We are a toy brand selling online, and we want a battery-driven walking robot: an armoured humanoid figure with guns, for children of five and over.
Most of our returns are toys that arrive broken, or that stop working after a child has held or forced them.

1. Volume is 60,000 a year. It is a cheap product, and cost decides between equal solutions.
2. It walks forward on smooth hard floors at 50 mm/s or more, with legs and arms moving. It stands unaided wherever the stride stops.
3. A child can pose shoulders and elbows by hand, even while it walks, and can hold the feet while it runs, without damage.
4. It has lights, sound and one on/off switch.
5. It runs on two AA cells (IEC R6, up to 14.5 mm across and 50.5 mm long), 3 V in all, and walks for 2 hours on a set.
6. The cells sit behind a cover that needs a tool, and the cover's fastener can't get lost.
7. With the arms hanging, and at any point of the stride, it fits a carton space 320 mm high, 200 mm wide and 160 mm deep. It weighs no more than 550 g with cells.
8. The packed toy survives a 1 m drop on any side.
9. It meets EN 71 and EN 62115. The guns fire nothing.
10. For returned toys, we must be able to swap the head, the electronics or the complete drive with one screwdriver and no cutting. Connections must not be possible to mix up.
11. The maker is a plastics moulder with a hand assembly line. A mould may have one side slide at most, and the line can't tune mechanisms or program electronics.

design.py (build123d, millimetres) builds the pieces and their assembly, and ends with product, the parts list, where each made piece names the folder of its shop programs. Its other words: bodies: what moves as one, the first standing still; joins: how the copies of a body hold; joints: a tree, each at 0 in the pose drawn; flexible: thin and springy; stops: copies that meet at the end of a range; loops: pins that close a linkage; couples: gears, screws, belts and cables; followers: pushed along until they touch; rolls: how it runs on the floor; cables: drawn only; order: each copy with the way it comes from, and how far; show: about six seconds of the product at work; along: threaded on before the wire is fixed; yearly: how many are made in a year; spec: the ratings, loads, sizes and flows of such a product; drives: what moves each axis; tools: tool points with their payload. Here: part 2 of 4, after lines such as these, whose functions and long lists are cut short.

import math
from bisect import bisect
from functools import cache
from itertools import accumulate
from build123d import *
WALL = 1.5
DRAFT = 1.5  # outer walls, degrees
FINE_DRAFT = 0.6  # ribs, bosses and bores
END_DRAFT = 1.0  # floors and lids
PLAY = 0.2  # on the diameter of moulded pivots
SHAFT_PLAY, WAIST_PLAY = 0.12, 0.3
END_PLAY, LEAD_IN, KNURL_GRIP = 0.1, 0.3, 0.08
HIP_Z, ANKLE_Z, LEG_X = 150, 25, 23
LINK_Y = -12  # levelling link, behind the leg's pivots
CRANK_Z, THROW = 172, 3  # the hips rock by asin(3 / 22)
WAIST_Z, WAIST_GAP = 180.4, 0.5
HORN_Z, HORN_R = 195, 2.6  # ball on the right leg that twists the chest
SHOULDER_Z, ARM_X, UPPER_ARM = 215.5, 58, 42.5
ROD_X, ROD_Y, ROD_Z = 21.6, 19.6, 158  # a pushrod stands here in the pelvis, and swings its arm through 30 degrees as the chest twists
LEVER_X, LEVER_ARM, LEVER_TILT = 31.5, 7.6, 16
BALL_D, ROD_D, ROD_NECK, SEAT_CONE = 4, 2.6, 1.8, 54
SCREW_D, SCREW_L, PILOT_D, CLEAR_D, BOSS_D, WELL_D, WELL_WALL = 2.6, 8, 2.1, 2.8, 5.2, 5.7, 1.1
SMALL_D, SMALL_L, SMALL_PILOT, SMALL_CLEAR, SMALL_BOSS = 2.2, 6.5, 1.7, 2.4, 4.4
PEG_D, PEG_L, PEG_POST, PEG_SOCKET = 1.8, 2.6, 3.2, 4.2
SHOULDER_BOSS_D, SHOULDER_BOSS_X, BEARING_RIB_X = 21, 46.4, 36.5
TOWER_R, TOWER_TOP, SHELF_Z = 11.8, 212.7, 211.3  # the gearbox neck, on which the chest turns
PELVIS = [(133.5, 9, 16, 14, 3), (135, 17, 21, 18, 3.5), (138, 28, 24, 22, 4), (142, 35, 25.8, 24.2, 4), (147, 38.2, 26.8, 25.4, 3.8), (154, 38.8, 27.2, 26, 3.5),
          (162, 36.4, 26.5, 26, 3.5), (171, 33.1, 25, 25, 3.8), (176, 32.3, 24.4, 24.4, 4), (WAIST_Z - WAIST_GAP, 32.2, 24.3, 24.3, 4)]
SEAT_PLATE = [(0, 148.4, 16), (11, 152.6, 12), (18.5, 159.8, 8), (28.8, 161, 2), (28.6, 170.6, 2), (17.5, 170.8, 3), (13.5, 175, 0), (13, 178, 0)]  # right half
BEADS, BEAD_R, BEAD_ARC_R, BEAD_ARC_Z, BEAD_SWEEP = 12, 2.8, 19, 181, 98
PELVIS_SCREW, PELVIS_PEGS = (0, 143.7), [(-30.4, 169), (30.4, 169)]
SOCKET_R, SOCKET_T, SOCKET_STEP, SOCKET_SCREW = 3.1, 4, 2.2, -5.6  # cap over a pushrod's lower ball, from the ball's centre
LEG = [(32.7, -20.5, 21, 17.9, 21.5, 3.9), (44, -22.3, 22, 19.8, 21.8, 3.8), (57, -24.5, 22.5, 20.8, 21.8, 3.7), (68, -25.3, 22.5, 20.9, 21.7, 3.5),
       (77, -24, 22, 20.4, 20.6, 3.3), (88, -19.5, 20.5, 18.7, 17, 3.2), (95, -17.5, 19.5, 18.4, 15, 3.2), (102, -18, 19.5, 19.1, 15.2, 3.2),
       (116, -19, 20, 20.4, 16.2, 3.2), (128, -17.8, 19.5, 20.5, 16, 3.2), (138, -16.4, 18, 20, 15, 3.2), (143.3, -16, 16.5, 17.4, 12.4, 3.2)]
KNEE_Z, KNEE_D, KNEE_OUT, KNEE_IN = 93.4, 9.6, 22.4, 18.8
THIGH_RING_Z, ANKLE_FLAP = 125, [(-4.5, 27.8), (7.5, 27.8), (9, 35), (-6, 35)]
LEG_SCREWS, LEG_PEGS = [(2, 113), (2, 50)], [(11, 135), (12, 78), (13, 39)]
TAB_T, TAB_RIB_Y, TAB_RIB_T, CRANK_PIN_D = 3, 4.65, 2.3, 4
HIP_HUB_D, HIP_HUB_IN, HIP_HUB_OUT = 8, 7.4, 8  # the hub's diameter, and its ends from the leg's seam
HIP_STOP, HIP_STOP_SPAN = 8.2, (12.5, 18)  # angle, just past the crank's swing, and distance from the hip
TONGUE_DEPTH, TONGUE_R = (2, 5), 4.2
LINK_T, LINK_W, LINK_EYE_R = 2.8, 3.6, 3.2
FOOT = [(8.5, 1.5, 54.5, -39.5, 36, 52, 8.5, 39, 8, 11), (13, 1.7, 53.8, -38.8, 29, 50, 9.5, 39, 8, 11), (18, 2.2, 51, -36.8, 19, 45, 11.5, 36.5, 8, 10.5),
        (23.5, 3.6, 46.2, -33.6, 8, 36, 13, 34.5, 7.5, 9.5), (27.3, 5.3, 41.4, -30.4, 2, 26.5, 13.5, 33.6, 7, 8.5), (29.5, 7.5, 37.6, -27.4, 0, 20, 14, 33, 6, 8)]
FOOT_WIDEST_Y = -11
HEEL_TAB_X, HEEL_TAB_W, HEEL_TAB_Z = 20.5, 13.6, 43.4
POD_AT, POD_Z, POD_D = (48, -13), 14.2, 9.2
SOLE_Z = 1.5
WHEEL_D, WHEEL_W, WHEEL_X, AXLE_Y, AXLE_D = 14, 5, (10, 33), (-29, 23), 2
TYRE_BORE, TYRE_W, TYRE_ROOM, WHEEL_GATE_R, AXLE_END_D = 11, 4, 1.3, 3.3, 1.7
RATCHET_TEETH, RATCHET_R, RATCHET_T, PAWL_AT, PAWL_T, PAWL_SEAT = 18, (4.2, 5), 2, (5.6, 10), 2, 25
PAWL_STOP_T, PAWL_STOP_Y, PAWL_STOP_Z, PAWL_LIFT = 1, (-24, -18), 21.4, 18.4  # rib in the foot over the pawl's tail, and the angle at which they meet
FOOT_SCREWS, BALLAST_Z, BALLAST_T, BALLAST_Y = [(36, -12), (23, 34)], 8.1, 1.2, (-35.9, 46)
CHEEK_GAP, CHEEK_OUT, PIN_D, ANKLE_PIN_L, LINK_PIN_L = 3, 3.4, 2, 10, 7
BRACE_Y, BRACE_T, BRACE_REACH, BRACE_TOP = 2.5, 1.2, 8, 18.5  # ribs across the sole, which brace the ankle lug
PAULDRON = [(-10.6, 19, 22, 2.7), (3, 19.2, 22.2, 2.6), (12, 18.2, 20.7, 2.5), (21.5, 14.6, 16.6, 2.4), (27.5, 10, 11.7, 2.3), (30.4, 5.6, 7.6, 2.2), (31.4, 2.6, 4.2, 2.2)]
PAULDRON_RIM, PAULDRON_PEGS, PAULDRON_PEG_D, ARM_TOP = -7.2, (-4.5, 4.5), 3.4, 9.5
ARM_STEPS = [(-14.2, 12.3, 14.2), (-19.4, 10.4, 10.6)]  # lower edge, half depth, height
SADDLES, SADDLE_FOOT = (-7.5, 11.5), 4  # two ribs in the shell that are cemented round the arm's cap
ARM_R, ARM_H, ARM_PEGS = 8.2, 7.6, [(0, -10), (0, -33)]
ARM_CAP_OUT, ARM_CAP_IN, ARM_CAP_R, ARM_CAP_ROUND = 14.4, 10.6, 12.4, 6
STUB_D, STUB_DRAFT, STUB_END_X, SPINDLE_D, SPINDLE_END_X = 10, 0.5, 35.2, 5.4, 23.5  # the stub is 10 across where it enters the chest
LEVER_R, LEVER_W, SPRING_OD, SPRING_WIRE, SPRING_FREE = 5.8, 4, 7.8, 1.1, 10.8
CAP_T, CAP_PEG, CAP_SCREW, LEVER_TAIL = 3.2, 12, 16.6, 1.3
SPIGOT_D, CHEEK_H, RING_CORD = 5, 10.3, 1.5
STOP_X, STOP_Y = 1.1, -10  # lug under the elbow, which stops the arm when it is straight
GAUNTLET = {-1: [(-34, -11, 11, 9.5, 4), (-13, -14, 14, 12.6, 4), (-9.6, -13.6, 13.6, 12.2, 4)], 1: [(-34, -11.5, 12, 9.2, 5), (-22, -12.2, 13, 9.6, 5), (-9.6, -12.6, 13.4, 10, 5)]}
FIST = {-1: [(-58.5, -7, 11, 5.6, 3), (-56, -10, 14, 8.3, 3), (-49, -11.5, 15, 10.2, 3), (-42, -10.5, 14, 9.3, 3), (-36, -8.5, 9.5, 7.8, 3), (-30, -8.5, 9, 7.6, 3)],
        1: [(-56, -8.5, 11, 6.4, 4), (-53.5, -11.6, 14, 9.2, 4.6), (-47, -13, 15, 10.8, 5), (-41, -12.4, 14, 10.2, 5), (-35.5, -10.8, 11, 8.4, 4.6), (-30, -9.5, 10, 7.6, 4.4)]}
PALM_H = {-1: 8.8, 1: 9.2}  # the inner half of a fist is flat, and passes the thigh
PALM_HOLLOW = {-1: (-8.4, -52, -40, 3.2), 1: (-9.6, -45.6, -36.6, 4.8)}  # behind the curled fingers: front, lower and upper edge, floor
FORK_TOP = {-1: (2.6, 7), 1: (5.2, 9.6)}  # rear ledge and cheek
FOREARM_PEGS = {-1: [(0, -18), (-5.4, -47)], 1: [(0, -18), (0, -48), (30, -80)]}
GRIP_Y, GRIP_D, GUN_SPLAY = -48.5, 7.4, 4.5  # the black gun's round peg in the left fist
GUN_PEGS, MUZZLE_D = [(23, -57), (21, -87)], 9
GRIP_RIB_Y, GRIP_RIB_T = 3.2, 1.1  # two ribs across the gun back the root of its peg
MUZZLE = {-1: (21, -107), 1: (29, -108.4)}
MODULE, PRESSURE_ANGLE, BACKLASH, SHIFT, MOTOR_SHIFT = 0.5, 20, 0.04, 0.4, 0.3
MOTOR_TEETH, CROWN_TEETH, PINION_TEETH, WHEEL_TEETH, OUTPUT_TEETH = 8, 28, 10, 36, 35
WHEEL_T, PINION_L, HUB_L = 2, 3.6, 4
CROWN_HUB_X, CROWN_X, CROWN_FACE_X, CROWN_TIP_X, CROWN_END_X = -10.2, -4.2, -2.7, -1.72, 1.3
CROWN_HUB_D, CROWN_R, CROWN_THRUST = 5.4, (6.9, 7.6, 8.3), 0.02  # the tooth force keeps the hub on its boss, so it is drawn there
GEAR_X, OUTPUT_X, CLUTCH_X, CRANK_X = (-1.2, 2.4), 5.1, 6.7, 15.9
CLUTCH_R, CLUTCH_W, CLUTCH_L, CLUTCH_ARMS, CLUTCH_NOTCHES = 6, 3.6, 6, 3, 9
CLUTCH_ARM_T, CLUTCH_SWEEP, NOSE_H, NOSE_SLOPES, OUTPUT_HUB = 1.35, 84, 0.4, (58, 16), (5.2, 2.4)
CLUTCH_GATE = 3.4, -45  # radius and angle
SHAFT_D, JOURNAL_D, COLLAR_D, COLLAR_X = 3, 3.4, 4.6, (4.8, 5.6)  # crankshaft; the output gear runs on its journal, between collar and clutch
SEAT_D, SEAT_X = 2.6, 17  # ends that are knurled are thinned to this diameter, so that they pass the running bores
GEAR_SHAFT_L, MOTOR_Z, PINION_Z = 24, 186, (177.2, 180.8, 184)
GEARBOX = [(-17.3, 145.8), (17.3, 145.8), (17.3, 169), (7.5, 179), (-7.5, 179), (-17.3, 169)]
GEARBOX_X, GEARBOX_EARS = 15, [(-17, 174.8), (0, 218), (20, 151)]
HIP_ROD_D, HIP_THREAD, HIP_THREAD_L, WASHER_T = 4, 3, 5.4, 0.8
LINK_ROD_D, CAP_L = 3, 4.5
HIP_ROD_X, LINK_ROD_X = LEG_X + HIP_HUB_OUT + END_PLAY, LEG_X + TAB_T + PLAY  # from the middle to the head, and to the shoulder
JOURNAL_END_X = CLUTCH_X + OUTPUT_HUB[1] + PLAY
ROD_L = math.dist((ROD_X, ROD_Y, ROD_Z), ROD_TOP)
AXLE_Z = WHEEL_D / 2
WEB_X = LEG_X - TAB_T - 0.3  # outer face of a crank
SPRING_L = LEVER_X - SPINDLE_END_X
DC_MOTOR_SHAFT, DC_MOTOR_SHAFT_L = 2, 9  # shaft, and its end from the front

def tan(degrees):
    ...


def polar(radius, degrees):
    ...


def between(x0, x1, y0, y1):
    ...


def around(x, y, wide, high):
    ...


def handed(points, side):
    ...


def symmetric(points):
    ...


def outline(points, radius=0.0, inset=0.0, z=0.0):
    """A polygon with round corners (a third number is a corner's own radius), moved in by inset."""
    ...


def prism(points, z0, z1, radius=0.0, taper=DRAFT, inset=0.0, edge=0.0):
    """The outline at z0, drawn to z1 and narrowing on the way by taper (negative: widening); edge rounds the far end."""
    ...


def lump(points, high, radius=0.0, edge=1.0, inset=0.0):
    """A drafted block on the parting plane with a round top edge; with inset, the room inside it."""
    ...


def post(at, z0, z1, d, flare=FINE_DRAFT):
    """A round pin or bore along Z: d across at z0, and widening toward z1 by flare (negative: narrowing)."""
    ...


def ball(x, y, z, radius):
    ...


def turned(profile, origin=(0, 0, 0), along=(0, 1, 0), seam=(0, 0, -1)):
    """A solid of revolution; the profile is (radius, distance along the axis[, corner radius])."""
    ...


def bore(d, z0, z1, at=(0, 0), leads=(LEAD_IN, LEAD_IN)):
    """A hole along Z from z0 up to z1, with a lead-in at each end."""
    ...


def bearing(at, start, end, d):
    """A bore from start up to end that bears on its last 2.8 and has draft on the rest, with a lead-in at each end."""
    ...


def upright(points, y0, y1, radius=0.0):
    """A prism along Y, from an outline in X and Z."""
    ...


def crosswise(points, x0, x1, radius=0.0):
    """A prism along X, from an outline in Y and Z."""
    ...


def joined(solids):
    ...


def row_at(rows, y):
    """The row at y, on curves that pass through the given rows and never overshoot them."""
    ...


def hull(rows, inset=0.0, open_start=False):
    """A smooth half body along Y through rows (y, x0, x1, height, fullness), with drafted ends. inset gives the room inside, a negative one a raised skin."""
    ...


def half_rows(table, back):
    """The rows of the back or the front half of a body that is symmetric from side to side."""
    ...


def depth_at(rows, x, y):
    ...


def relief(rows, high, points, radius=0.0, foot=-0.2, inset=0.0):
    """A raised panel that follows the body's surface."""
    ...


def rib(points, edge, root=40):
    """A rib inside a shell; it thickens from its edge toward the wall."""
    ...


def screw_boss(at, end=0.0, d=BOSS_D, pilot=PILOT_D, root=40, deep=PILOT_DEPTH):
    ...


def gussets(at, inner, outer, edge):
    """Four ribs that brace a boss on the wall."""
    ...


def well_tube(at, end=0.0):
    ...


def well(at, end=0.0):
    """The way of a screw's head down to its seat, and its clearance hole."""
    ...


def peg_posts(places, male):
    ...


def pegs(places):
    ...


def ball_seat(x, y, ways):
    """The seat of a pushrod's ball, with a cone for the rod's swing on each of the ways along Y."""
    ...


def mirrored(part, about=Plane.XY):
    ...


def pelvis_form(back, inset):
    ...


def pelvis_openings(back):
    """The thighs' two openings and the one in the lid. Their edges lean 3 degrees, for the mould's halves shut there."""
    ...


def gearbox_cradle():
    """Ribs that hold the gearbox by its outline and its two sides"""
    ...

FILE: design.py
def socket_outline(low):
    return symmetric([(2.1, low), (SOCKET_R, -1.2), (SOCKET_R, 1.9)])


def rod_cup(side):
    """Half a seat for a pushrod's lower ball, and the square boss for the cap that holds the other half"""
    cup = rib(socket_outline(SOCKET_SCREW + 2), ROD_Y, 30).cut(Pos(0, 0, ROD_Y) * ball_seat(0, 0, [1]), post((0, -0.3), ROD_Y, 31, 2.6, -END_DRAFT))
    boss = rib(around(0, SOCKET_SCREW, 4.6, 4.8), ROD_Y - SOCKET_STEP, 30) - post((0, SOCKET_SCREW), ROD_Y - SOCKET_STEP - 1, 31, SMALL_PILOT + 0.08, -FINE_DRAFT)
    return Pos(side * ROD_X, ROD_Z) * cup.fuse(boss)


def make_socket_cap():  # its step lies on the square boss, so that it can't turn
    with BuildPart() as cap:
        add(prism(symmetric([(2.4, SOCKET_SCREW - 2.4, 2.3), (2.4, -2)]), SOCKET_T, SOCKET_STEP, 0, END_DRAFT))
        add(prism(socket_outline(SOCKET_SCREW + 2.4), SOCKET_T, 0, 0, END_DRAFT))
        add([ball_seat(0, 0, [1]), post((0, SOCKET_SCREW), 0, SOCKET_T, SMALL_CLEAR, 0)], mode=Mode.SUBTRACT)
    return cap.part


def make_pelvis_back():
    rows = half_rows(PELVIS, True)
    beads = [(x, BEAD_ARC_Z + y) for x, y in (polar(BEAD_ARC_R, 270 + BEAD_SWEEP * (k / (BEADS - 1) - 0.5)) for k in range(BEADS))]
    with BuildPart() as shell:
        add(pelvis_form(True, 0))
        add([relief(rows, 1.1, symmetric(SEAT_PLATE)), relief(rows, 0.55, symmetric(SEAT_PLATE), inset=-0.7)])  # seat plate, with a stepped edge
        add(relief(rows, 0.6, symmetric([(6.6, 135.4), (4.4, 139.6)]), 1.4))  # swelling under the screw's well
        add(relief(rows, 0.4, between(-40, 40, 176.6, 179.3)))  # belt
        add([ball(x, z, depth_at(rows, x, z) + 0.1, BEAD_R) for x, z in beads])
        split(bisect_by=Plane.XY)
        add(joined(pelvis_form(True, WALL)).cut(well_tube(PELVIS_SCREW), *gearbox_cradle(), *peg_posts(PELVIS_PEGS, True)), mode=Mode.SUBTRACT)
        add([well(PELVIS_SCREW), *pelvis_openings(True)], mode=Mode.SUBTRACT)
        add(pegs(PELVIS_PEGS))
    return shell.part


def make_pelvis_front():
    rows = half_rows(PELVIS, False)
    flank = [(row_at(rows, z)[1], z) for z in (152.5, 156.1, 159.7, 163.3, 166.9, 170.5, 174.1)]
    with BuildPart() as shell:
        add(pelvis_form(False, 0))
        add(relief(rows, 0.4, between(-40, 40, 176.6, 179.3)))  # belt
        add([lump(around(side * (x - 1.9), z, 5.6, 4.4), 13, 1.6, 1.1) for x, z in flank for side in (1, -1)])  # ribbed flanks
        add([lump(handed([(35.6, 148.8), (40.2, 147.2), (39.3, 151.4), (35.6, 151.4)], side), 12.4, 0.6, 0) for side in (1, -1)])  # their pointed ends
        add(relief(rows, 1, symmetric([(4, 140), (8, 152), (16, 163), (16, 173)]), 2))  # guard
        add(relief(rows, 2, [(x, 166 + y) for x, y in (polar(6, 60 * k) for k in range(6))], 1))  # buckle
        split(bisect_by=Plane.XY)
        add(joined(pelvis_form(False, WALL)).cut(screw_boss(PELVIS_SCREW), rod_cup(1), rod_cup(-1), *gearbox_cradle(), *peg_posts(PELVIS_PEGS, False)), mode=Mode.SUBTRACT)
        add(pelvis_openings(False), mode=Mode.SUBTRACT)
        mirror(about=Plane.XY, mode=Mode.REPLACE)
    return shell.part


# ---------------------------------------------------------------- legs

def leg_rows(outer):
    return tuple((z, rear, front, out if outer else inner, n) for z, rear, front, out, inner, n in LEG)


def leg_form(outer, inset):
    top = (KNEE_OUT if outer else KNEE_IN) - inset
    knee = [(0, 8 - inset), (KNEE_D / 2 + 0.5 - inset, 8 - inset), (KNEE_D / 2 - 0.3 - inset, top, max(1.2 - inset, 0)), (0, top)]
    return [hull(leg_rows(outer), inset), turned(knee, (0, KNEE_Z, 0), (0, 0, 1), (1, 0, 0))]


def flap_room():
    """Between the ankle's tongue and the flap that hangs beside it; it widens downward."""
    top = LEG[0][0] + 2.5
    return crosswise([(top, TONGUE_DEPTH[1]), (top, 17), (0, 17 + top * tan(END_DRAFT)), (0, TONGUE_DEPTH[1] - top * tan(END_DRAFT))], -8, 10)


def leg_openings():
    """Slots for the levelling link, and the gap between the ankle's tongues."""
    return [prism(between(LINK_Y - 2.5, LINK_Y + 2.5, LEG[-1][0] - 3, LEG[-1][0] + 1), -1, LINK_T / 2 + 0.3, taper=0),
            prism(between(LINK_Y - 2.6, 8, ANKLE_Z - 6, LEG[0][0] + 3), -1, TONGUE_DEPTH[0], taper=0)]


def hip_hub(outer):
    return HIP_HUB_OUT if outer else HIP_HUB_IN


@cache
def leg_half(outer):
    rows, top = leg_rows(outer), LEG[-1][0]
    tab = [(-6, top - 1.2), (11, top - 1.2), (6, HIP_Z, 8), (6, CRANK_Z - 1, 8), (5, CRANK_Z + 7.6, 3), (-5, CRANK_Z + 7.6, 3), (-6, CRANK_Z - 1, 8)]
    hub, stop = hip_hub(outer), HIP_Z + HIP_STOP_SPAN[1]
    rib_end = [(HIP_Z + 5, hub - 0.2), (CRANK_Z - 1.5, TAB_T - 0.2), (CRANK_Z - 1.5, 0)] if outer else [(stop, hub - 0.2), (stop + 0.2, 0)]
    rib_side = crosswise([(top - 3, 0), (top - 3, hub - 0.2), *rib_end], -7, 7)
    tongue = [(-7, LEG[0][0] + 1), (-TONGUE_R + 0.6, ANKLE_Z - TONGUE_R, 3.6), (TONGUE_R - 0.6, ANKLE_Z - TONGUE_R, 3.6), (7, LEG[0][0] + 1)]
    slot = around(0, CRANK_Z, CRANK_PIN_D + PLAY, 2 * THROW + CRANK_PIN_D + 0.6)
    inside = [*[screw_boss(at) if outer else well_tube(at) for at in LEG_SCREWS], *peg_posts(LEG_PEGS, not outer),
              *[gusset for at in LEG_SCREWS if outer for gusset in gussets(at, 1.8, 7, 3)], *[rib(around(way * TAB_RIB_Y, top - 7.5, 1.1, 15), 0) for way in (1, -1)]]
    with BuildPart() as shell:
        add(leg_form(outer, 0))
        add(lump([(-17, 110.4), (-21.6, 109.2), (-22.4, 96), (-20.2, 95), (-22.6, 88.4), (-17, 87)], 1.7, 0.4, 0))  # fin behind the knee
        add(hull(rows, -0.6) & crosswise([(58, -0.3), (58, 3), (74, 4.8), (74, -0.3)], -30, -15))  # calf plate
        add(hull(rows, -1) & prism(around(-5 - 10 * outer, THIGH_RING_Z, 50 - 24 * outer, 1.6), -0.3, 10 if outer else 20, taper=FINE_DRAFT / 2))  # thigh ring
        add(relief(rows, 1.6, [(12, 86), (26, 83), (26, 104), (14, 101)], 2))  # knee cap
        if outer:
            add([lump(between(-21, -15, 99.6, 104), 5.6, 0.8, 0.6), lump(between(-20.6, -15, 97, 101), 3.8, 0.8, 0.6)])  # stepped block beside the fin
            add([relief(rows, 1.5, points, 1.5) for points in (between(-9, 9, 130.6, 141), between(-9, 9, 121, 129.6))])  # thigh plates
            add(relief(rows, 0.9, [(-12, 66), (-6, 86), (9, 86), (12, 70), (-2, 58)], 1.5))  # shin plates
            add(relief(rows, 0.9, [(-15, 47), (-13.5, 65), (-2, 56), (12.5, 68), (13, 52), (0, 43)], 1.2))
            add(relief(rows, 1.9, [(-7, 33.4), (-9.5, 43.4), (0, 41), (12, 49), (11, 33.4)], 1))  # ankle guard
            add(prism(ANKLE_FLAP, 16.5, 19.9, 1) - flap_room())
        add([prism(around(way * TAB_RIB_Y, top + 14, TAB_RIB_T, 30), 1, hub + 1, taper=FINE_DRAFT) & rib_side for way in (1, -1)])  # against splaying; the inner ones meet the hip's stops
        add(post((0, HIP_Z), hub, 1, HIP_HUB_D, END_DRAFT))
        add([lump(tab, TAB_T, 0, 0), prism(tongue, 0.5, TONGUE_DEPTH[1], taper=FINE_DRAFT) - flap_room()])  # hip tab and ankle tongue
        split(bisect_by=Plane.XY)
        add(joined(leg_form(outer, WALL)).cut(*inside), mode=Mode.SUBTRACT)
        add([*leg_openings(), prism(slot, -1, TAB_T + 1, CRANK_PIN_D / 2, 0)], mode=Mode.SUBTRACT)
        add([bearing((0, HIP_Z), 0, hub, HIP_ROD_D + SHAFT_PLAY), post((0, ANKLE_Z), 0, 6, PIN_D + SHAFT_PLAY, 0)], mode=Mode.SUBTRACT)
        if not outer:
            add([well(at) for at in LEG_SCREWS], mode=Mode.SUBTRACT)
            add(pegs(LEG_PEGS))
    return shell.part


def with_horn(half):
    """The right leg's tab runs on into the chest and ends in a ball"""
    neck = [(-3.4, CRANK_Z + 6.5), (3.4, CRANK_Z + 6.5), (1.75, HORN_Z - 0.6), (-1.75, HORN_Z - 0.6)]
    side_view = crosswise([(CRANK_Z, -1), (CRANK_Z, TAB_T - 0.2), (CRANK_Z + 9, TAB_T - 0.2), (HORN_Z, 1.3), (HORN_Z, -1)], -5, 5)
    with BuildPart() as shell:
        add([prism(neck, -0.5, TAB_T) & side_view, ball(0, HORN_Z, 0, HORN_R)])
        split(bisect_by=Plane.XY)
        add(half)
    return shell.part


def make_right_leg_outer():
    return with_horn(leg_half(True))


def make_right_leg_inner():
    return mirrored(with_horn(leg_half(False)))


def make_left_leg_outer():
    return mirrored(leg_half(True))


def make_left_leg_inner():
    return leg_half(False)


def make_levelling_link():
    length = HIP_Z - ANKLE_Z
    with BuildPart() as link:
        with BuildSketch():
            with Locations((0, -length / 2)):
                Rectangle(LINK_W, length)
            with Locations((0, 0), (0, -length)):
                Circle(LINK_EYE_R)
        extrude(amount=LINK_T / 2, both=True)
        add([post((0, 0), 0, way * TAB_T, 2 * LINK_EYE_R - 0.4, -DRAFT) for way in (1, -1)])  # as wide as the leg's tab
        add([bore(LINK_ROD_D + 0.15, -TAB_T, TAB_T), bore(PIN_D + 0.15, -LINK_T / 2, LINK_T / 2, (0, -length))], mode=Mode.SUBTRACT)
    return link.part


# ---------------------------------------------------------------- feet

def foot_plan(row):
    _, inner, outer, heel, narrow, toe, toe_inner, toe_outer, heel_r, toe_r = row
    return [(inner, heel, heel_r * 0.75), (outer, heel, heel_r), (outer, FOOT_WIDEST_Y, 16), (toe_outer + 1.2, narrow, 16), (toe_outer, toe, toe_r), (toe_inner, toe, toe_r),
            (inner, FOOT_WIDEST_Y, 60)]


def foot_body(inset):
    start, end, sections = FOOT[0][0] - 0.7 - inset / 5, FOOT[-1][0] - inset, []
    for k in range(9):
        z = start + (end - start) * k / 8
        row, ahead = (row_at(FOOT, z + dz) for dz in (0, 0.55 * inset))
        sections.append(outline(foot_plan((z, *ahead[:7], *row[7:])), inset=inset * (1 - 0.018 * k) + (z - FOOT[0][0]) * tan(END_DRAFT), z=z))
    return Solid.make_loft(sections)


def heel_tab(inset):
    rows = [(16.5 - inset, -37.2, -24.8), (HEEL_TAB_Z - 5 * inset, -29.9 - 1.25 * inset, -26.9 + 0.3 * inset)]
    return Solid.make_loft([outline(between(HEEL_TAB_X - HEEL_TAB_W / 2 + slim, HEEL_TAB_X + HEEL_TAB_W / 2 - slim, rear, front), 1.2 * (not inset), inset, z)
                            for (z, rear, front), slim in zip(rows, (-0.3, 0.2))], True)


def foot_form(inset):
    return [foot_body(inset), heel_tab(inset)]


def ankle_opening():
    return prism(between(LEG_X - 8.8, LEG_X + 8.8, -17.5, 9), FOOT[-1][0] - 3, FOOT[-1][0] + 2, 2, 0)


def pod_pocket(grow=0.0):
    return post(POD_AT, POD_Z - grow, 32, POD_D + 0.2 + 2 * grow, END_DRAFT if not grow else FINE_DRAFT)


@cache
def make_right_foot():
    props = [rib(around(x, y + 1.5, 1.2, 7), BALLAST_Z + BALLAST_T + 0.1, 45) for x in (WHEEL_X[0] + WHEEL_W + 1.6, WHEEL_X[1] - 1.6) for y in AXLE_Y]  # over the axles
    pawl_stop = rib(between(LEG_X - PAWL_STOP_T / 2, LEG_X + PAWL_STOP_T / 2, *PAWL_STOP_Y), PAWL_STOP_Z, 45)  # keeps the pawl from falling over when the toy is upside down
    with BuildPart() as foot:
        add(foot_form(0))
        add(foot_body(-0.7) & prism(between(15, 31, 25, 44), 16, 35, 4, END_DRAFT))  # instep plate
        add(foot_body(-0.7) & prism(between(37.5, 60, -22, -4), 8, 35, 1.5, END_DRAFT))  # band that carries the pod
        split(bisect_by=Plane.XY.offset(FOOT[0][0]))
        add(joined(foot_form(WALL)).cut(post(POD_AT, POD_Z - 1.4, 32, POD_D + 2.8), *props, pawl_stop, *[screw_boss(at, BALLAST_Z + BALLAST_T) for at in FOOT_SCREWS]), mode=Mode.SUBTRACT)
        add([ankle_opening(), pod_pocket() - post(POD_AT, POD_Z - 1, POD_Z + 3, 3.4, -END_DRAFT)], mode=Mode.SUBTRACT)
    return foot.part


def make_left_foot():
    return mirrored(make_right_foot(), Plane.YZ)


def pod_bore(grow=0.0):
    return turned([(0, -1), (POD_D / 2 - 1.4 + grow, -1), (POD_D / 2 - 1.6 + grow, 8), (1.3 + grow, 12.4 + grow), (0, 12.4 + grow)], along=(0, 0, 1), seam=(1, 0, 0))


def make_foot_pod():
    with BuildPart() as pod:
        with BuildSketch(Plane.XZ):
            add(Face(outline([(0, 0), (POD_D / 2, 0), (POD_D / 2 - 0.2, 8.4, 3), (2.7, 13.4), (2.15, 13.5), (2, 16.8, 1.9), (0, 16.8)])))
        revolve(axis=Axis.Z)
        add(pod_bore(), mode=Mode.SUBTRACT)
    return pod.part


def foot_pins():
    """Ankle, link and pawl, as (y, z)."""
    return [(0, ANKLE_Z), (LINK_Y, ANKLE_Z), (AXLE_Y[0] + PAWL_AT[0], AXLE_Z + PAWL_AT[1])]


def pin_bores(start=LEG_X - 5, end=LEG_X + 5):
    return [Solid.make_cylinder(PIN_D / 2 - 0.01, end - start, Plane((start, y, z), z_dir=(1, 0, 0))) for y, z in foot_pins()]


def sole_recesses(grow=0.0):
    return [post(at, BALLAST_Z - WALL + grow, 0, WELL_D + 2 * grow, END_DRAFT) for at in FOOT_SCREWS]


@cache
def make_right_sole():
    floor, rim = SOLE_Z + WALL - 0.5, FOOT[0][0]
    bearings = [WHEEL_X[0] + WHEEL_W + 1, WHEEL_X[1] - 1]
    cheek_side = crosswise([(-26.5, 0), (-7.8, 0), (-7.8, ANKLE_Z + 3.6, 3), (-15.5, ANKLE_Z + 3.6, 3), (-26.3, 20.5, 3)], 0, 60) - crosswise([(-7.8, 0), (-7, 0), (-7, 30), (-8.3, 30)], 0, 60)
    lug_side = crosswise([(-5, 0), (5, 0), (3.6, ANKLE_Z + 3.6, 3.4), (-3.6, ANKLE_Z + 3.6, 3.4)], 0, 60)
    gusset = upright([(LEG_X + x, z) for x, z in symmetric([(BRACE_REACH, 7), (BRACE_REACH, BALLAST_Z), (1.5, BRACE_TOP)])], -5, 5)
    brace_side = gusset + prism(foot_plan(FOOT[0]), floor, BALLAST_Z - 0.1, taper=0, inset=WALL)
    with BuildPart() as sole:
        add(prism(foot_plan(FOOT[0]), rim, SOLE_Z, taper=2, edge=1))
        add(prism(foot_plan(FOOT[0]), rim - 0.5, rim + 1, taper=12, inset=WALL + 0.7))  # lip inside the foot
        add([sole_room(), *tyre_rooms()], mode=Mode.SUBTRACT)
        add([prism(around(x, y, 1.4, 9), floor, BALLAST_Z, taper=FINE_DRAFT) for x in bearings for y in AXLE_Y])  # axle bearings
        add([prism(between(LEG_X + side * CHEEK_GAP / 2, LEG_X + side * CHEEK_OUT, -28, -6), floor, 30, taper=FINE_DRAFT) & cheek_side for side in (1, -1)])
        add(prism(around(LEG_X, 0, 4.1, 12), floor, 30, taper=FINE_DRAFT) & lug_side)  # ankle lug
        add([prism(around(LEG_X, way * BRACE_Y, 70, BRACE_T), floor, 20, taper=FINE_DRAFT) & brace_side for way in (1, -1)])
        add([crosswise([(y - 1.08, 12), (y - 1.08, AXLE_Z - 1.08, 1.05), (y + 1.08, AXLE_Z - 1.08, 1.05), (y + 1.08, 12)], x - 1, x + 1) for x in bearings for y in AXLE_Y], mode=Mode.SUBTRACT)
        add([prism(around(x + WHEEL_W / 2, y, WHEEL_W + 0.6, WHEEL_D - 0.8), 0, floor + 1, taper=0) for x in WHEEL_X for y in AXLE_Y], mode=Mode.SUBTRACT)
        add(prism(around(LEG_X, AXLE_Y[0], CHEEK_GAP, 8), 0, floor + 1, taper=0), mode=Mode.SUBTRACT)  # under the ratchet
        add([*sole_recesses(), *pin_bores()], mode=Mode.SUBTRACT)
        add([post(at, 5, 10, CLEAR_D, 0) for at in FOOT_SCREWS], mode=Mode.SUBTRACT)
    return sole.part


def sole_room():
    room = prism(foot_plan(FOOT[0]), SOLE_Z + WALL, FOOT[0][0] + 2, taper=-FINE_DRAFT, inset=WALL + 1.8)
    return room.cut(*[post(at, BALLAST_Z, 0, WELL_D + 2 * WELL_WALL, END_DRAFT) for at in FOOT_SCREWS])


def tyre_rooms():
    """Pockets in the heel's wall, and gaps in the lip above them."""
    pocket = lambda x, more: around(x + WHEEL_W / 2, AXLE_Y[0], WHEEL_W + 0.6 + more, WHEEL_D + 2 * TYRE_ROOM + more)
    return [prism(pocket(x, more), z, FOOT[0][0] + 2, taper=-FINE_DRAFT) for x in WHEEL_X for more, z in ((0, SOLE_Z + WALL), (1.4, FOOT[0][0]))]


def make_left_sole():
    return mirrored(make_right_sole(), Plane.YZ)


def ballast_outline():
    x0, x1, (y0, y1) = WHEEL_X[0] + WHEEL_W + 0.4, WHEEL_X[1] - 0.4, BALLAST_Y
    rear, front = AXLE_Y[0] + WHEEL_D / 2 + 1, AXLE_Y[1] - WHEEL_D / 2 - 1
    return [(x0, y0), (x1, y0), (x1, rear), (42, rear), (42, front), (x1, front), (x1, y1), (x0, y1), (x0, front), (8.2, front), (8.2, rear), (x0, rear)]

def ballast_slots():
    """For ratchet, cheeks, lug and braces; and over the bare knurl in the middle of the front axle."""
    half, brace = CHEEK_OUT + 0.3, BRACE_Y + BRACE_T
    slot = [(half, AXLE_Y[0] - RATCHET_R[1] - 0.3), (half, -brace), (BRACE_REACH + 0.4, -brace), (BRACE_REACH + 0.4, 5.6)]
    return [[(LEG_X + x, y) for x, y in symmetric(slot)], around(LEG_X, AXLE_Y[1], 2 * half, 5)]


def make_ballast():  # closes the axle bearings and weights the foot
    with BuildPart() as plate:
        with BuildSketch():
            add(Face(outline(ballast_outline(), 1.2)))
            add([Face(outline(slot, 0.8)) for slot in ballast_slots()], mode=Mode.SUBTRACT)
            with Locations(*FOOT_SCREWS):
                Circle(1.5, mode=Mode.SUBTRACT)
        extrude(amount=BALLAST_T)
    return plate.part


def gate_dimple(grow=0.0):
    """It sinks the gate's scar below the face that runs beside the sole's bearing."""
    return post((WHEEL_GATE_R, 0), -0.5, 0.45 + grow, 2 + 2 * grow, -10)


def wheel(d, flange=0.0):
    r = d / 2
    rim = [(r + flange, 0), (r + flange, WHEEL_W - TYRE_W), (r, WHEEL_W - TYRE_W), (r, WHEEL_W)] if flange else [(r, 0, 0.4), (r - 0.05, WHEEL_W, 0.4)]
    with BuildPart() as disc:
        with BuildSketch(Plane.XZ):
            add(Face(outline([(0, 0), *rim, (r - 1.2, WHEEL_W), (r - 1.3, 1.3), (2.4, 1.3), (2.3, WHEEL_W), (0, WHEEL_W)])))
        revolve(axis=Axis.Z)
        add([bore(AXLE_END_D - KNURL_GRIP, 0, WHEEL_W, leads=(0.1, 0)), gate_dimple()], mode=Mode.SUBTRACT)
    return disc.part


def make_front_wheel():
    return wheel(WHEEL_D)


def make_rear_wheel():
    return wheel(TYRE_BORE, 0.7)


def make_tyre():
    with BuildPart() as tyre:
        Cylinder(WHEEL_D / 2, TYRE_W, align=(Align.CENTER, Align.CENTER, Align.MIN))
        fillet(tyre.edges().filter_by(GeomType.CIRCLE).sort_by(Axis.Z)[-1], 0.6)
        Hole(TYRE_BORE / 2 - 0.15)  # stretched on
    return tyre.part


def make_ratchet():
    root, tip = RATCHET_R
    with BuildPart() as ratchet:
        with BuildSketch():
            Polygon(*[polar(r, 360 * k / RATCHET_TEETH) for k in range(RATCHET_TEETH) for r in (tip, root)], align=None)
        extrude(amount=RATCHET_T / 2, both=True)
        Cylinder(2.1, 6)
        add(bore(AXLE_D - KNURL_GRIP, -3, 3, leads=(0.2, 0.2)), mode=Mode.SUBTRACT)
    return ratchet.part


def pawl_outline():
    x, y = (u - v for u, v in zip(polar(RATCHET_R[0] + 0.18, PAWL_SEAT + 2), PAWL_AT))
    return [(x - 0.12, y - 0.15, 0.15), (x + 2.6, y + 1.8, 1.5), (3, -4, 1), (8.5, -4, 1.5), (8.5, 2, 1.5), (2.5, 3.4, 3), (-3.4, 3.4, 3.2), (-3.4, -1.6, 2), (x + 0.1, -4, 1)]


def make_pawl():  # falls on the ratchet by the weight of its tail
    with BuildPart() as pawl:
        with BuildSketch():
            add(Face(outline(pawl_outline())))
            Circle((PIN_D + PLAY) / 2, mode=Mode.SUBTRACT)
        extrude(amount=PAWL_T)
    return pawl.part


# ---------------------------------------------------------------- arms

def pauldron_rows():
    return tuple((y, -w, w, high, n) for y, w, high, n in PAULDRON)


def saddle(y):
    """A rib across the shell, cut to the arm's cap with room for the cement."""
    less = (abs(y) + 0.2) * tan(DRAFT) - 0.05
    half, top = ARM_CAP_R - less, ARM_TOP - PAULDRON_RIM - less
    return rib(around(0, y, 44, 1.1), SADDLE_FOOT, 30) - upright(symmetric([(half + 0.15, 0), (half, top, ARM_CAP_ROUND - less)]), y - 2, y + 2)


def make_shoulder_shell():
    rows, seat = pauldron_rows(), ARM_TOP - PAULDRON_RIM
    with BuildPart() as shell:
        add(hull(rows))
        add(relief(rows, 0.8, between(-25, 25, PAULDRON[0][0] + 0.5, PAULDRON[0][0] + 2.8)))  # rim
        add(relief(rows, 0.9, between(-8, 8, PAULDRON[0][0] + 1.5, 4.4), 1.5))  # top plate
        split(bisect_by=Plane.XY)
        pins = [post((x, 0), seat, 30, PAULDRON_PEG_D + 1) + post((x, 0), seat - 3, seat + 1, PAULDRON_PEG_D, 0) for x in PAULDRON_PEGS]
        add(hull(rows, WALL, True).cut(*pins, *[saddle(y) for y in SADDLES]), mode=Mode.SUBTRACT)
    return shell.part


def upper_arm_form(outer, inset):
    cap = ARM_CAP_OUT if outer else ARM_CAP_IN
    limb = [(-ARM_R, -12), (-ARM_R, -UPPER_ARM - ARM_R, ARM_R), (ARM_R, -UPPER_ARM - ARM_R, ARM_R), (ARM_R, -12)]
    shoulder_cap = lump(symmetric([(ARM_CAP_R, -4.6 if outer else ARM_STEPS[0][0], 1.2), (ARM_CAP_R, ARM_TOP, ARM_CAP_ROUND)]), cap, 0, 1.1, inset)
    parts = [lump(limb, ARM_H, 0, 2.2, inset), shoulder_cap]
    if outer:  # two round steps
        parts += [hull(((y, -half, half, high, 2.7), (y + 14, -half, half, high, 2.7)), inset) for y, half, high in ARM_STEPS]
    else:
        y, half, _ = ARM_STEPS[1]
        parts.append(lump(between(-half, half, y, y + 12), 9.3, 1.2, 1.1, inset))
        root_d = STUB_D + 2 * (ARM_X - SHOULDER_BOSS_X - 5) * tan(STUB_DRAFT)
        parts.append(post((0, 0), 5 - inset, ARM_X - STUB_END_X - inset, root_d - 2.6 * inset, -STUB_DRAFT))  # shoulder stub
    return parts


def pauldron_sockets(grow=0.0):
    return [turned(between(0, PAULDRON_PEG_D / 2 + 0.02 + grow, ARM_TOP - 2.2, ARM_TOP + 1), (x, 0, 0)) for x in PAULDRON_PEGS]


def upper_arm_half(outer):
    stub_root = [post((0, 0), 0, 12, STUB_D + 0.1) - post((0, 0), -1, 13, STUB_D - 3.6, -0.5), *gussets((0, 0), 4, 14, 0)[:3], rib(between(-0.5, 0.5, -8.4, -4), 0)]
    with BuildPart() as shell:
        add(upper_arm_form(outer, 0))
        add(turned([(0, ARM_H - 1), (SPIGOT_D / 2, ARM_H - 1), (SPIGOT_D / 2, CHEEK_H), (SPIGOT_D / 2 - 0.4, CHEEK_H + 0.4), (0, CHEEK_H + 0.4)], (0, -UPPER_ARM, 0), (0, 0, 1), (1, 0, 0)))
        add(lump(between(-STOP_X, STOP_X, STOP_Y - UPPER_ARM, 1 - ARM_R - UPPER_ARM), 5.2, 0.4, 0))
        if outer:
            add(hull(tuple((y, -ARM_CAP_R - 0.3, ARM_CAP_R + 0.3, ARM_CAP_OUT + 1.2, 2.7) for y in (-9.6, -6.6))))  # ring under the shoulder shell
        split(bisect_by=Plane.XY)
        add(joined(upper_arm_form(outer, WALL)).cut(*peg_posts(ARM_PEGS, outer), *([] if outer else stub_root)), mode=Mode.SUBTRACT)
        add([*pauldron_sockets(), spigot_core()], mode=Mode.SUBTRACT)
        if outer:
            add(pegs(ARM_PEGS))
        else:
            add(post((0, 0), ARM_X - STUB_END_X - 1, ARM_X - SPINDLE_END_X, SPINDLE_D, -0.5))  # spindle for lever and spring
            add(post((0, 0), ARM_X - SPINDLE_END_X + 1, ARM_X - STUB_END_X + 0.5, PILOT_D + 0.08, -FINE_DRAFT), mode=Mode.SUBTRACT)
    return shell.part


def spigot_core(grow=0.0):
    return post((0, -UPPER_ARM), ARM_H - 2, CHEEK_H - 1 + grow, 2.2 + 2 * grow, -END_DRAFT)


def make_upper_arm_outer():
    return upper_arm_half(True)


def make_upper_arm_inner():
    return upper_arm_half(False)


def fist_rows(side, outer):
    return tuple((y, rear, front, high if outer else min(high, PALM_H[side]), n) for y, rear, front, high, n in FIST[side])


def forearm_form(side, outer, inset):
    ledge, cheek = FORK_TOP[side]
    fork = [(-12.4, -13), (11.6, -13), (11.6, -5, 3), (5.5, cheek, 5), (-5, cheek, 4), (-7.6, ledge), (-12.4, ledge, 2.4 if side < 0 else 0.8)]
    fist, (*hollow, floor) = hull(fist_rows(side, outer), inset), PALM_HOLLOW[side]
    parts = [lump(fork, CHEEK_H, 0, 0.9, inset), hull(tuple(GAUNTLET[side]), inset), fist if outer else fist - prism(between(-20, *hollow), floor - inset, 14, 1, -4, -inset)]
    if side > 0:  # the silver gun is moulded with the right forearm
        parts += [lump([(3, -28.2), (27, -33), (36, -42), (36, -57.5), (3, -53.5)], 7.2, 1.6, 1.2, inset), lump([(19, -52), (33, -52), (33, -100.8), (24, -100.8)], 3.5, 1.2, 0.8, inset),
                  lump([(25, -51), (35, -51), (35, -101), (27, -101)], 4.7, 1.2, 0.8, inset), lump(between(24.8, 33.2, MUZZLE[1][1], -95), 3.9, 1, 0.6, inset)]
    return parts


def fork_opening():
    """Room for the upper arm; its floor stops the elbow when it is bent."""
    return prism(between(-ARM_R - 0.3, 20, -ARM_R - 0.04, 14), -1, CHEEK_H - WALL, taper=FINE_DRAFT)


def elbow_bore(side, grow=0.0):
    return post((0, 0), 5, 15 if side < 0 else CHEEK_H + 1.2 + grow, SPIGOT_D + PLAY + 2 * grow, 0)


def grip_opening(grow=0.0):
    return turned(between(0, GRIP_D / 2 + 0.03 + grow, 0, 18), (0, GRIP_Y, 0), (1, 0, 0))


def forearm_half(side, outer):
    rows, fist = tuple(GAUNTLET[side]), fist_rows(side, outer)
    inside = [rib(between(STOP_X + 0.04, 13, STOP_Y - 0.3, -ARM_R - 0.1), 0, 12), *peg_posts(FOREARM_PEGS[side], outer),
              *[rib(around(x, GRIP_Y, 1.3, 24), 0) for x in (1.8, 10.6) if side < 0]]  # the elbow's stop, and saddles for the gun's peg
    with BuildPart() as shell:
        add(forearm_form(side, outer, 0))
        add(lump([(-4.6, -8), (4.6, -8), (4.4, 4.6, 4.2), (-4.4, 4.6, 4.2)], CHEEK_H + (1.5 if side < 0 else 3), 1, 0.6))  # elbow bearing
        if outer:
            add([relief(fist, 1, around(x, FIST[side][0][0] + 4.1, 4.2, 5), 1.6) for x in (-5.4, -0.6, 4.2, 9)])  # knuckles
        else:
            add([relief(fist, 0.9, around(x, FIST[side][0][0] + 5, 4.2, 12.6), 1.8) for x in (-5.8, -1, 3.8, 8.6)])  # fingers
            add(relief(fist, 1, [(1, -44.6), (12, -44.6), (11, -39.6), (3, -38)], 1.6))  # thumb
        if side < 0:
            add(lump(between(-13.2, -9, -9, -2.2), 9.4, 1, 0.6))  # elbow pad
            add(lump([(-15.6, -12.4), (-14.2, -24.2), (-11, -24.2), (-11, -12.4)], 2.4, 0.6, 0.6))  # rib on the back
            if outer:
                blade = crosswise([(-9.8, 5), (-9.8, 13.4), (-14, 22), (-16.6, 21), (-18.6, 18), (-23.4, 17.4), (-24.6, 15.6), (-31, 12.2), (-33, 5)], -5, 5)
                add([prism(around(0, -21, 3, 30), 8, 23) & blade, relief(rows, 1.2, [(-4, -10.6), (4, -10.6), (3, -32), (-3, -32)], 1)])  # fin on its base
        else:
            add(turned([(0, CHEEK_H + 2.6), (3.2, CHEEK_H + 2.6), (3, CHEEK_H + 4.1, 0.9), (0, CHEEK_H + 4.1)], (0, -3.8, 0), (0, 0, 1), (1, 0, 0)))  # button on the elbow
            add(relief(rows, 1.3, between(-6, 6, -20, -12.5), 0.8))  # machinery on both flanks
            add([relief(rows, 0.8, between(-4, 8, -31.5, -21.4), 0.8), relief(rows, 1.8, between(-2, 3, -29, -23.4), 0.8)])
            add(turned([(0, -56), (1.9, -56), (1.9, -82), (1.5, -82.4), (1.5, -89), (2.3, -89), (2.3, -92, 1), (0, -92)], (30, 0, 4.3)))  # rod along the barrel
            add(turned([(0, 6.5), (4.8, 6.5), (4.4, 10, 1), (2.2, 10), (2, 8.8), (0, 8.8)], (28, -46, 0), (0, 0, 1), (1, 0, 0)))  # drum
            add([lump(around(x, y, 12, 2.4), 8.4, 1, 0.6) for x, y in ((21, -37.4), (27, -53.6))])  # ribs beside it
            add(lump(between(29, 32.6, -107.4, -94), 5.8, 1, 0.8))  # side piece of the muzzle
            add([lump(between(-11.2, -8.4, -19.4, -9.4), 11, 1.2, 1.1), lump(between(-10.4, -8.2, -32.6, -18), 9.9, 0.8, 0.6)])  # ram and its rod on the rear corner
            if outer:
                add(relief(fist, 1.9, around(-4.5, -45.5, 10, 6), 1.6))  # plate on the back of the hand
            else:
                add(lump(between(-11.7, -9, -24.6, -20), 8.8, 0.4, 0.3))  # block that holds the rod
        split(bisect_by=Plane.XY)
        add(joined(forearm_form(side, outer, WALL)).cut(*inside), mode=Mode.SUBTRACT)
        add([fork_opening(), elbow_bore(side)], mode=Mode.SUBTRACT)
        if side < 0:
            add(grip_opening(), mode=Mode.SUBTRACT)
        else:
            add(muzzle_bore(1), mode=Mode.SUBTRACT)
        if outer:
            add(pegs(FOREARM_PEGS[side]))
    return shell.part


def muzzle_bore(side, grow=0.0):
    x, end = MUZZLE[side]
    return turned(between(0, 1.6 + grow, end - 1, end + 3), (x, 0, 0))


def make_right_forearm_outer():
    return forearm_half(1, True)


def make_right_forearm_inner():
    return mirrored(forearm_half(1, False))


def make_left_forearm_outer():
    return mirrored(forearm_half(-1, True))


def make_left_forearm_inner():
    return forearm_half(-1, False)


def gun_form(inset):
    x, end = MUZZLE[-1]
    barrel = turned([(0, -92 + inset), (MUZZLE_D / 2 - inset, -92 + inset), (MUZZLE_D / 2 - inset, end + 0.2 + inset, 0.6 * (not inset)), (0, end + inset)], (x, 0, 0))
    return [lump([(15.4, -40), (20, -36.4), (30.5, -37.5), (31, -70), (15.4, -70)], 7.6, 1.6, 1.2, inset), lump([(11, -66), (31.4, -66), (30, -96), (13, -96)], 7.9, 1.8, 1.4, inset),
            lump([(1.5, -61), (17.6, -61), (17.6, -72), (3, -72)], 5.6, 1.4, 1, inset), barrel]


def gun_half(outer):
    proud = 10.4 if outer else 8.8
    backing = [rib(around(23, GRIP_Y + way * GRIP_RIB_Y, 18, GRIP_RIB_T), 0) for way in (1, -1)]
    with BuildPart() as shell:
        add(gun_form(0))
        add(turned([(0, 0), (GRIP_D / 2 - 0.5, 0.1), (GRIP_D / 2, 0.6), (GRIP_D / 2, 16.4), (0, 16.4)], (0, GRIP_Y, 0), (1, 0, 0)))
        add(prism(around(24, -47.5, 9, 19), 7, proud + 0.4, 4.2, 3, edge=0.6) - prism(around(24, -47.5, 4.6, 14.6), 8.2, 12, 2.2, -3))  # oval ring
        add(lump(between(26, 29.6, -68, -57.5), 8.8, 1, 0.6))
        add([turned([(0, 7), (3.2, 7), (2.9, proud, 0.7), (0, proud)], (24.5, y, 0), (0, 0, 1), (1, 0, 0)) for y in (-76.5, -87.5)])  # studs
        add([lump(around(8.6, y, 10, 1.4), 6.3, 0.5, 0) for y in (-64, -68.5)])  # ribs on the magazine
        add(turned([(0, -98.4), (5.4, -98.2, 0.6), (5.6, -95), (0, -95)], (MUZZLE[-1][0], 0, 0)))  # muzzle collar
        split(bisect_by=Plane.XY)
        add(joined(gun_form(WALL)).cut(*backing, *peg_posts(GUN_PEGS, outer)), mode=Mode.SUBTRACT)
        add(muzzle_bore(-1), mode=Mode.SUBTRACT)
        if outer:
            add(pegs(GUN_PEGS))
    return shell.part


def make_gun_inner():
    return gun_half(False)


def make_gun_outer():
    return mirrored(gun_half(True))


def make_arm_lever():
    """Its seat for the pushrod's ball opens both ways, so that it serves either arm"""
    with BuildPart() as lever:
        with BuildSketch():
            Circle(LEVER_R)
            Rectangle(CAP_SCREW - 2.4, LEVER_W, align=(Align.MIN, Align.CENTER))
        extrude(amount=STUB_END_X - LEVER_X)
        with BuildSketch():
            with Locations((CAP_SCREW - 1, 0)):
                SlotCenterToCenter(2, SMALL_BOSS)
        extrude(amount=LEVER_TAIL)
        add(ball_seat(LEVER_ARM, 0, [1, -1]), mode=Mode.SUBTRACT)
        Hole((SPINDLE_D + PLAY) / 2)
        with Locations((CAP_PEG, 0)):
            Hole((PEG_D + PLAY) / 2)
        with Locations((CAP_SCREW, 0)):
            Hole(SMALL_CLEAR / 2)
    return lever.part


def make_lever_cap():  # closes the ball's seat
    with BuildPart() as cap:
        add(prism(between(SPRING_OD / 2 + 0.4, CAP_SCREW, -LEVER_W / 2, LEVER_W / 2), 0, CAP_T, 0.6, END_DRAFT))
        add(post((CAP_SCREW, 0), 0, SMALL_L - LEVER_TAIL + 0.6, SMALL_BOSS + 0.3, -END_DRAFT))
        add(ball_seat(LEVER_ARM, 0, [1, -1]), mode=Mode.SUBTRACT)
        add(pegs([(CAP_PEG, 0)]))
        with Locations((CAP_SCREW, 0)):
            Hole(SMALL_PILOT / 2)
    return cap.part


def make_pushrod():
    with BuildPart() as rod:
        add(turned([(0, 0), (ROD_NECK / 2, 0), (ROD_NECK / 2, 4), (ROD_D / 2, 8), (ROD_D / 2, ROD_L - 8), (ROD_NECK / 2, ROD_L - 4), (ROD_NECK / 2, ROD_L), (0, ROD_L)]))
        add([ball(0, y, 0, BALL_D / 2) for y in (0, ROD_L)])
        split(bisect_by=Plane((0, 0.6 - BALL_D / 2, 0), z_dir=(0, 1, 0)))  # a flat for the gate
    return rod.part


def make_arm_spring():  # presses the lever on the stub with 40 N; the arm slips at about 0.065 N m
    with BuildPart() as spring:
        Cylinder(SPRING_OD / 2, SPRING_L, align=(Align.CENTER, Align.CENTER, Align.MIN))
        Hole(SPRING_OD / 2 - SPRING_WIRE)
    return spring.part


# ---------------------------------------------------------------- gearbox

def involute(angle):
    return math.tan(angle) - angle


def tooth_half_angle(teeth, shift, r):
    alpha = math.radians(PRESSURE_ANGLE)
    base = MODULE * teeth / 2 * math.cos(alpha)
    return (math.pi / 2 + 2 * shift * math.tan(alpha) - BACKLASH / MODULE) / teeth + involute(alpha) - involute(math.acos(min(base / r, 1)))


def spur(teeth, shift, z0, z1):
    """Involute teeth, one of them on +X; the tips of small pinions are shortened, those of wheels lengthened for the bores' play."""
    pitch_r = MODULE * teeth / 2
    root, tip = pitch_r + MODULE * (shift - 1.25), pitch_r + MODULE * (shift + (0.85 if teeth < 12 else 1.1))
    foot, step, edges = max(root, pitch_r * math.cos(math.radians(PRESSURE_ANGLE))), 360 / teeth, []
    for k in range(teeth):
        on = lambda r, way, k=k: Vector(*polar(r, k * step + way * math.degrees(tooth_half_angle(teeth, shift, r))), z0)
        for way in (-1, 1):
            edges.append(Edge.make_three_point_arc(on(foot, way), on((foot + tip) / 2, way), on(tip, way)))
            if foot > root:
                edges.append(Edge.make_line(on(root, way), on(foot, way)))
        edges += [Edge.make_line(on(tip, -1), on(tip, 1)), Edge.make_line(on(root, 1), on(root, -1, k + 1))]
    return Solid.extrude(Face(Wire(edges)), (0, 0, z1 - z0))


def make_motor_pinion():
    with BuildPart() as pinion:
        add(spur(MOTOR_TEETH, MOTOR_SHIFT, 0, PINION_Z[1] - PINION_Z[0]))
        add(post((0, 0), PINION_Z[1] - PINION_Z[0], PINION_Z[2] - PINION_Z[0], 5.4, -END_DRAFT))  # a thick hub, against splitting
        Hole((DC_MOTOR_SHAFT - KNURL_GRIP) / 2)
        add(post((0, 0), -1, PINION_Z[1] - PINION_Z[0], DC_MOTOR_SHAFT, 0), mode=Mode.SUBTRACT)  # only the hub grips the knurl
    return pinion.part


def crown_tooth(root_z, tip_z):
    """At each radius the tooth is that of the rack which rolls with the motor's pinion there."""
    pitch_r, pinion_r, sections = MODULE * CROWN_TEETH / 2, MODULE * MOTOR_TEETH / 2, []
    for r in CROWN_R:
        roll, slope = pinion_r * r / pitch_r, math.tan(math.acos(pitch_r / r * math.cos(math.radians(PRESSURE_ANGLE))))
        half = math.pi * r / CROWN_TEETH - roll * tooth_half_angle(MOTOR_TEETH, MOTOR_SHIFT, roll) - BACKLASH
        sections.append(Wire.make_polygon([(r, way * (half + (-z - roll) * slope), z) for way, z in ((1, root_z), (1, tip_z), (-1, tip_z), (-1, root_z))]))
    return Solid.make_loft(sections, True)


def make_crown_gear():
    with BuildPart() as gear:
        add(post((0, 0), CROWN_FACE_X, CROWN_X, 2 * CROWN_R[-1] + 0.4, -END_DRAFT))
        with PolarLocations(0, CROWN_TEETH):
            add(crown_tooth(CROWN_FACE_X - 0.02, CROWN_TIP_X))
        add(spur(PINION_TEETH, SHIFT, CROWN_FACE_X, CROWN_END_X))
        add(post((0, 0), CROWN_HUB_X, CROWN_X, CROWN_HUB_D))
        add(bore(SHAFT_D + 0.08, CROWN_HUB_X, CROWN_END_X, leads=(0.2, 0.2)), mode=Mode.SUBTRACT)
    return gear.part


def make_compound_gear():
    with BuildPart() as gear:
        add([spur(WHEEL_TEETH, -SHIFT, 0, WHEEL_T), spur(PINION_TEETH, SHIFT, WHEEL_T, WHEEL_T + PINION_L)])
        add(post((0, 0), 0, -HUB_L, 3.8, -FINE_DRAFT))
        add(bore(PIN_D + SHAFT_PLAY, -HUB_L, WHEEL_T + PINION_L, leads=(0.1, LEAD_IN)), mode=Mode.SUBTRACT)
    return gear.part


def clutch_nose(foot_r, grow=0.0):
    """A nose on +X. The gear drives it by its steep flank, which stretches the arm; the shallow one lets it slip at the same torque the other way."""
    top, (steep, shallow) = CLUTCH_R + NOSE_H, NOSE_SLOPES
    along = lambda r, s: polar(r, math.degrees(s / CLUTCH_R))
    rear, front = -0.25 - (top - foot_r) / tan(steep), 0.15 + (top - CLUTCH_R + 0.05) / tan(shallow) + grow
    return [along(foot_r, rear - grow / 10), along(top + grow / 2, -0.25 - grow / 10 + grow / 2 / tan(steep)), along(top + grow / 2, 0.15 + grow / 2), along(CLUTCH_R - 0.05, front), along(foot_r - 0.3, front)]


def collar_recess(grow=0.0):
    return post((0, 0), COLLAR_X[1] + END_PLAY - OUTPUT_X + grow, -1, COLLAR_D + 0.4 + 2 * grow, 5)


def make_output_gear():
    web, (hub_d, hub_l) = CLUTCH_X - OUTPUT_X, OUTPUT_HUB
    with BuildPart() as gear:
        add([spur(OUTPUT_TEETH, -SHIFT, 0, 3), post((0, 0), 3, web + CLUTCH_W, 14.9, -END_DRAFT)])
        with BuildSketch(Plane.XY.offset(web)):  # notched ring of the slip clutch
            Circle(CLUTCH_R)
            with PolarLocations(0, CLUTCH_NOTCHES):
                Polygon(*clutch_nose(CLUTCH_R - 0.4, 0.2), align=None)
        extrude(amount=CLUTCH_W, mode=Mode.SUBTRACT)
        add(post((0, 0), web, web + hub_l, hub_d, 0))
        add([collar_recess(), bore(JOURNAL_D + SHAFT_PLAY, COLLAR_X[1] + END_PLAY - OUTPUT_X, web + hub_l, leads=(0.2, 0))], mode=Mode.SUBTRACT)
    return gear.part


def make_slip_clutch():
    """Three sprung arms whose noses sit in the output gear's notches; they ratchet at 0.11 N m when the legs are held."""
    r, hub_r, shoulder_z = CLUTCH_R - 0.2 - CLUTCH_ARM_T / 2, OUTPUT_HUB[0] / 2 + 1, JOURNAL_END_X - CLUTCH_X
    with BuildSketch() as arm:
        with BuildLine(mode=Mode.PRIVATE) as middle:
            CenterArc((0, 0), r, 11, -11 - CLUTCH_SWEEP)
        SlotArc(middle.edge(), CLUTCH_ARM_T)
        with Locations(Location(polar(r - 1, -CLUTCH_SWEEP), -CLUTCH_SWEEP)):
            Rectangle(2, CLUTCH_ARM_T)
        fillet(vertices().sort_by_distance(polar(r - CLUTCH_ARM_T / 2, 9 - CLUTCH_SWEEP))[0], 0.5)
        Polygon(*clutch_nose(CLUTCH_R - 0.4), align=None)
    with BuildPart() as clutch:
        with BuildSketch():
            Circle(hub_r)
            with PolarLocations(0, CLUTCH_ARMS):
                add(arm.sketch)
        extrude(amount=CLUTCH_W)
        add(post((0, 0), CLUTCH_W, CLUTCH_L, 5.8, -END_DRAFT))
        add([post(polar(*CLUTCH_GATE), 0, CLUTCH_W, 1.6, 0), post(polar(*CLUTCH_GATE), CLUTCH_W, CLUTCH_L, 1.6, -END_DRAFT)])  # takes the gate, clear of all that rubs
        add([bore(OUTPUT_HUB[0] + PLAY, 0, shoulder_z, leads=(0.2, 0)), bore(SHAFT_D - KNURL_GRIP, shoulder_z, CLUTCH_L, leads=(0.1, 0))], mode=Mode.SUBTRACT)
    return clutch.part


def make_crank():
    """Pressed on the knurl as far as the shaft's shoulder, in a jig that sets the two cranks half a turn apart."""
    thick, step = WEB_X - CRANK_X, SEAT_X - CRANK_X
    with BuildPart() as crank:
        with BuildSketch():
            Circle(3.2)
            with Locations((0, THROW / 2)):
                SlotCenterToCenter(THROW, CRANK_PIN_D + 1.4, rotation=90)
        extrude(amount=thick, taper=DRAFT)
        add(turned([(0, 1), (CRANK_PIN_D / 2, 1), (CRANK_PIN_D / 2, thick + 2 * TAB_T - 0.2), (CRANK_PIN_D / 2 - 0.5, thick + 2 * TAB_T + 0.3), (0, thick + 2 * TAB_T + 0.3)], (0, THROW, 0), (0, 0, 1), (1, 0, 0)))
        add([bore(SHAFT_D + 0.02, 0, step, leads=(0.2, 0)), bore(SEAT_D - KNURL_GRIP, step, thick, leads=(0, 0))], mode=Mode.SUBTRACT)
    return crank.part


def shaft_profile(start, steps, lead=0.25):
    """The half section of a shaft that begins at start; each step is a diameter and the place where it ends. Both ends are chamfered."""
    points, begin = [], start
    for d, end in steps:
        points, begin = [*points, (d / 2, begin), (d / 2, end)], end
    (first, _), *between_ends, (last, end) = points
    return [(0, start), (first - lead, start), (first, start + lead), *between_ends, (last, end - lead), (last - lead, end), (0, end)]


def shaft(profile):  # knurls, which stand 0.1 proud, are drawn plain
    with BuildPart() as rod:
        with BuildSketch(Plane.XZ):
            Polygon(*profile, align=None)
        revolve(axis=Axis.Z)
    return rod.part


def pin_profile(d, length, lead=0.25):
    return shaft_profile(0, [(d, length)], lead)


def crankshaft_steps():
    return [(SEAT_D, -SEAT_X), (SHAFT_D, COLLAR_X[0]), (COLLAR_D, COLLAR_X[1]), (JOURNAL_D, JOURNAL_END_X), (SHAFT_D, SEAT_X), (SEAT_D, WEB_X - END_PLAY)]


def make_crankshaft():  # knurled under the clutch and both cranks, then hardened as for a 10.9 bolt
    return shaft(shaft_profile(END_PLAY - WEB_X, crankshaft_steps()))


def axle_profile():
    return shaft_profile(WHEEL_X[0], [(AXLE_END_D, WHEEL_X[0] + WHEEL_W), (AXLE_D, WHEEL_X[1]), (AXLE_END_D, WHEEL_X[1] + WHEEL_W)])


def make_axle():  # knurled under the wheels and the ratchet, which passes over the thinner ends
    return shaft(axle_profile())


def make_ankle_pin():  # knurled in the sole's lug
    return shaft(pin_profile(PIN_D, ANKLE_PIN_L))


def make_link_pin():  # knurled in the outer cheek
    return shaft(pin_profile(PIN_D, LINK_PIN_L))


def hip_rod_profile(end_d=HIP_THREAD):
    return shaft_profile(-HIP_ROD_X - 1.6, [(7.6, -HIP_ROD_X), (HIP_ROD_D, HIP_ROD_X), (end_d, HIP_ROD_X + HIP_THREAD_L)], LEAD_IN)


def make_hip_rod():  # its M3 end takes a lock nut, which is drawn up on the shoulder and leaves the legs their end play
    return shaft(hip_rod_profile())


def link_rod_profile():
    return shaft_profile(-LINK_ROD_X - 1.2, [(5.4, -LINK_ROD_X), (LINK_ROD_D, LINK_ROD_X), (SEAT_D, LINK_ROD_X + CAP_L)], LEAD_IN)


def make_link_rod():  # knurled under the cap
    return shaft(link_rod_profile())


def make_push_cap():
    with BuildPart() as cap:
        Cone(3.2, 3, CAP_L, align=(Align.CENTER, Align.CENTER, Align.MIN))
        add(bore(SEAT_D - KNURL_GRIP, 0, CAP_L, leads=(0.15, 0)), mode=Mode.SUBTRACT)
    return cap.part


def gearbox_form(inset):
    r, seat = TOWER_R - inset, WAIST_Z - 0.05 - inset
    tower = [(0, CRANK_Z + inset), (13.5 - inset, CRANK_Z + inset), (13.5 - inset, seat), (r + 0.8 * inset, seat + 0.04), *([(r, seat + 0.8 * inset)] if inset else []), (r, TOWER_TOP - 0.3 - inset), (0, TOWER_TOP - inset)]
    return [lump(GEARBOX, GEARBOX_X, 3, 1.2, inset), turned(tower)]


def gearbox_openings(grow=0.0):
    """For the pelvis's screw boss, on which the gearbox sits, and for the motor's terminals."""
    tunnel = Solid.make_cylinder(WELL_D / 2 + WELL_WALL + 0.45 + grow, 40, Plane((-20, PELVIS_SCREW[1], 0), z_dir=(1, 0, 0)))
    top = TOWER_TOP - 2.5, TOWER_TOP + 0.4
    return [tunnel, *[prism(between(x - 1.4, x + 1.4, *top), -1, 1.6, taper=0, inset=-grow) for x in (-6.6, 6.6)]]
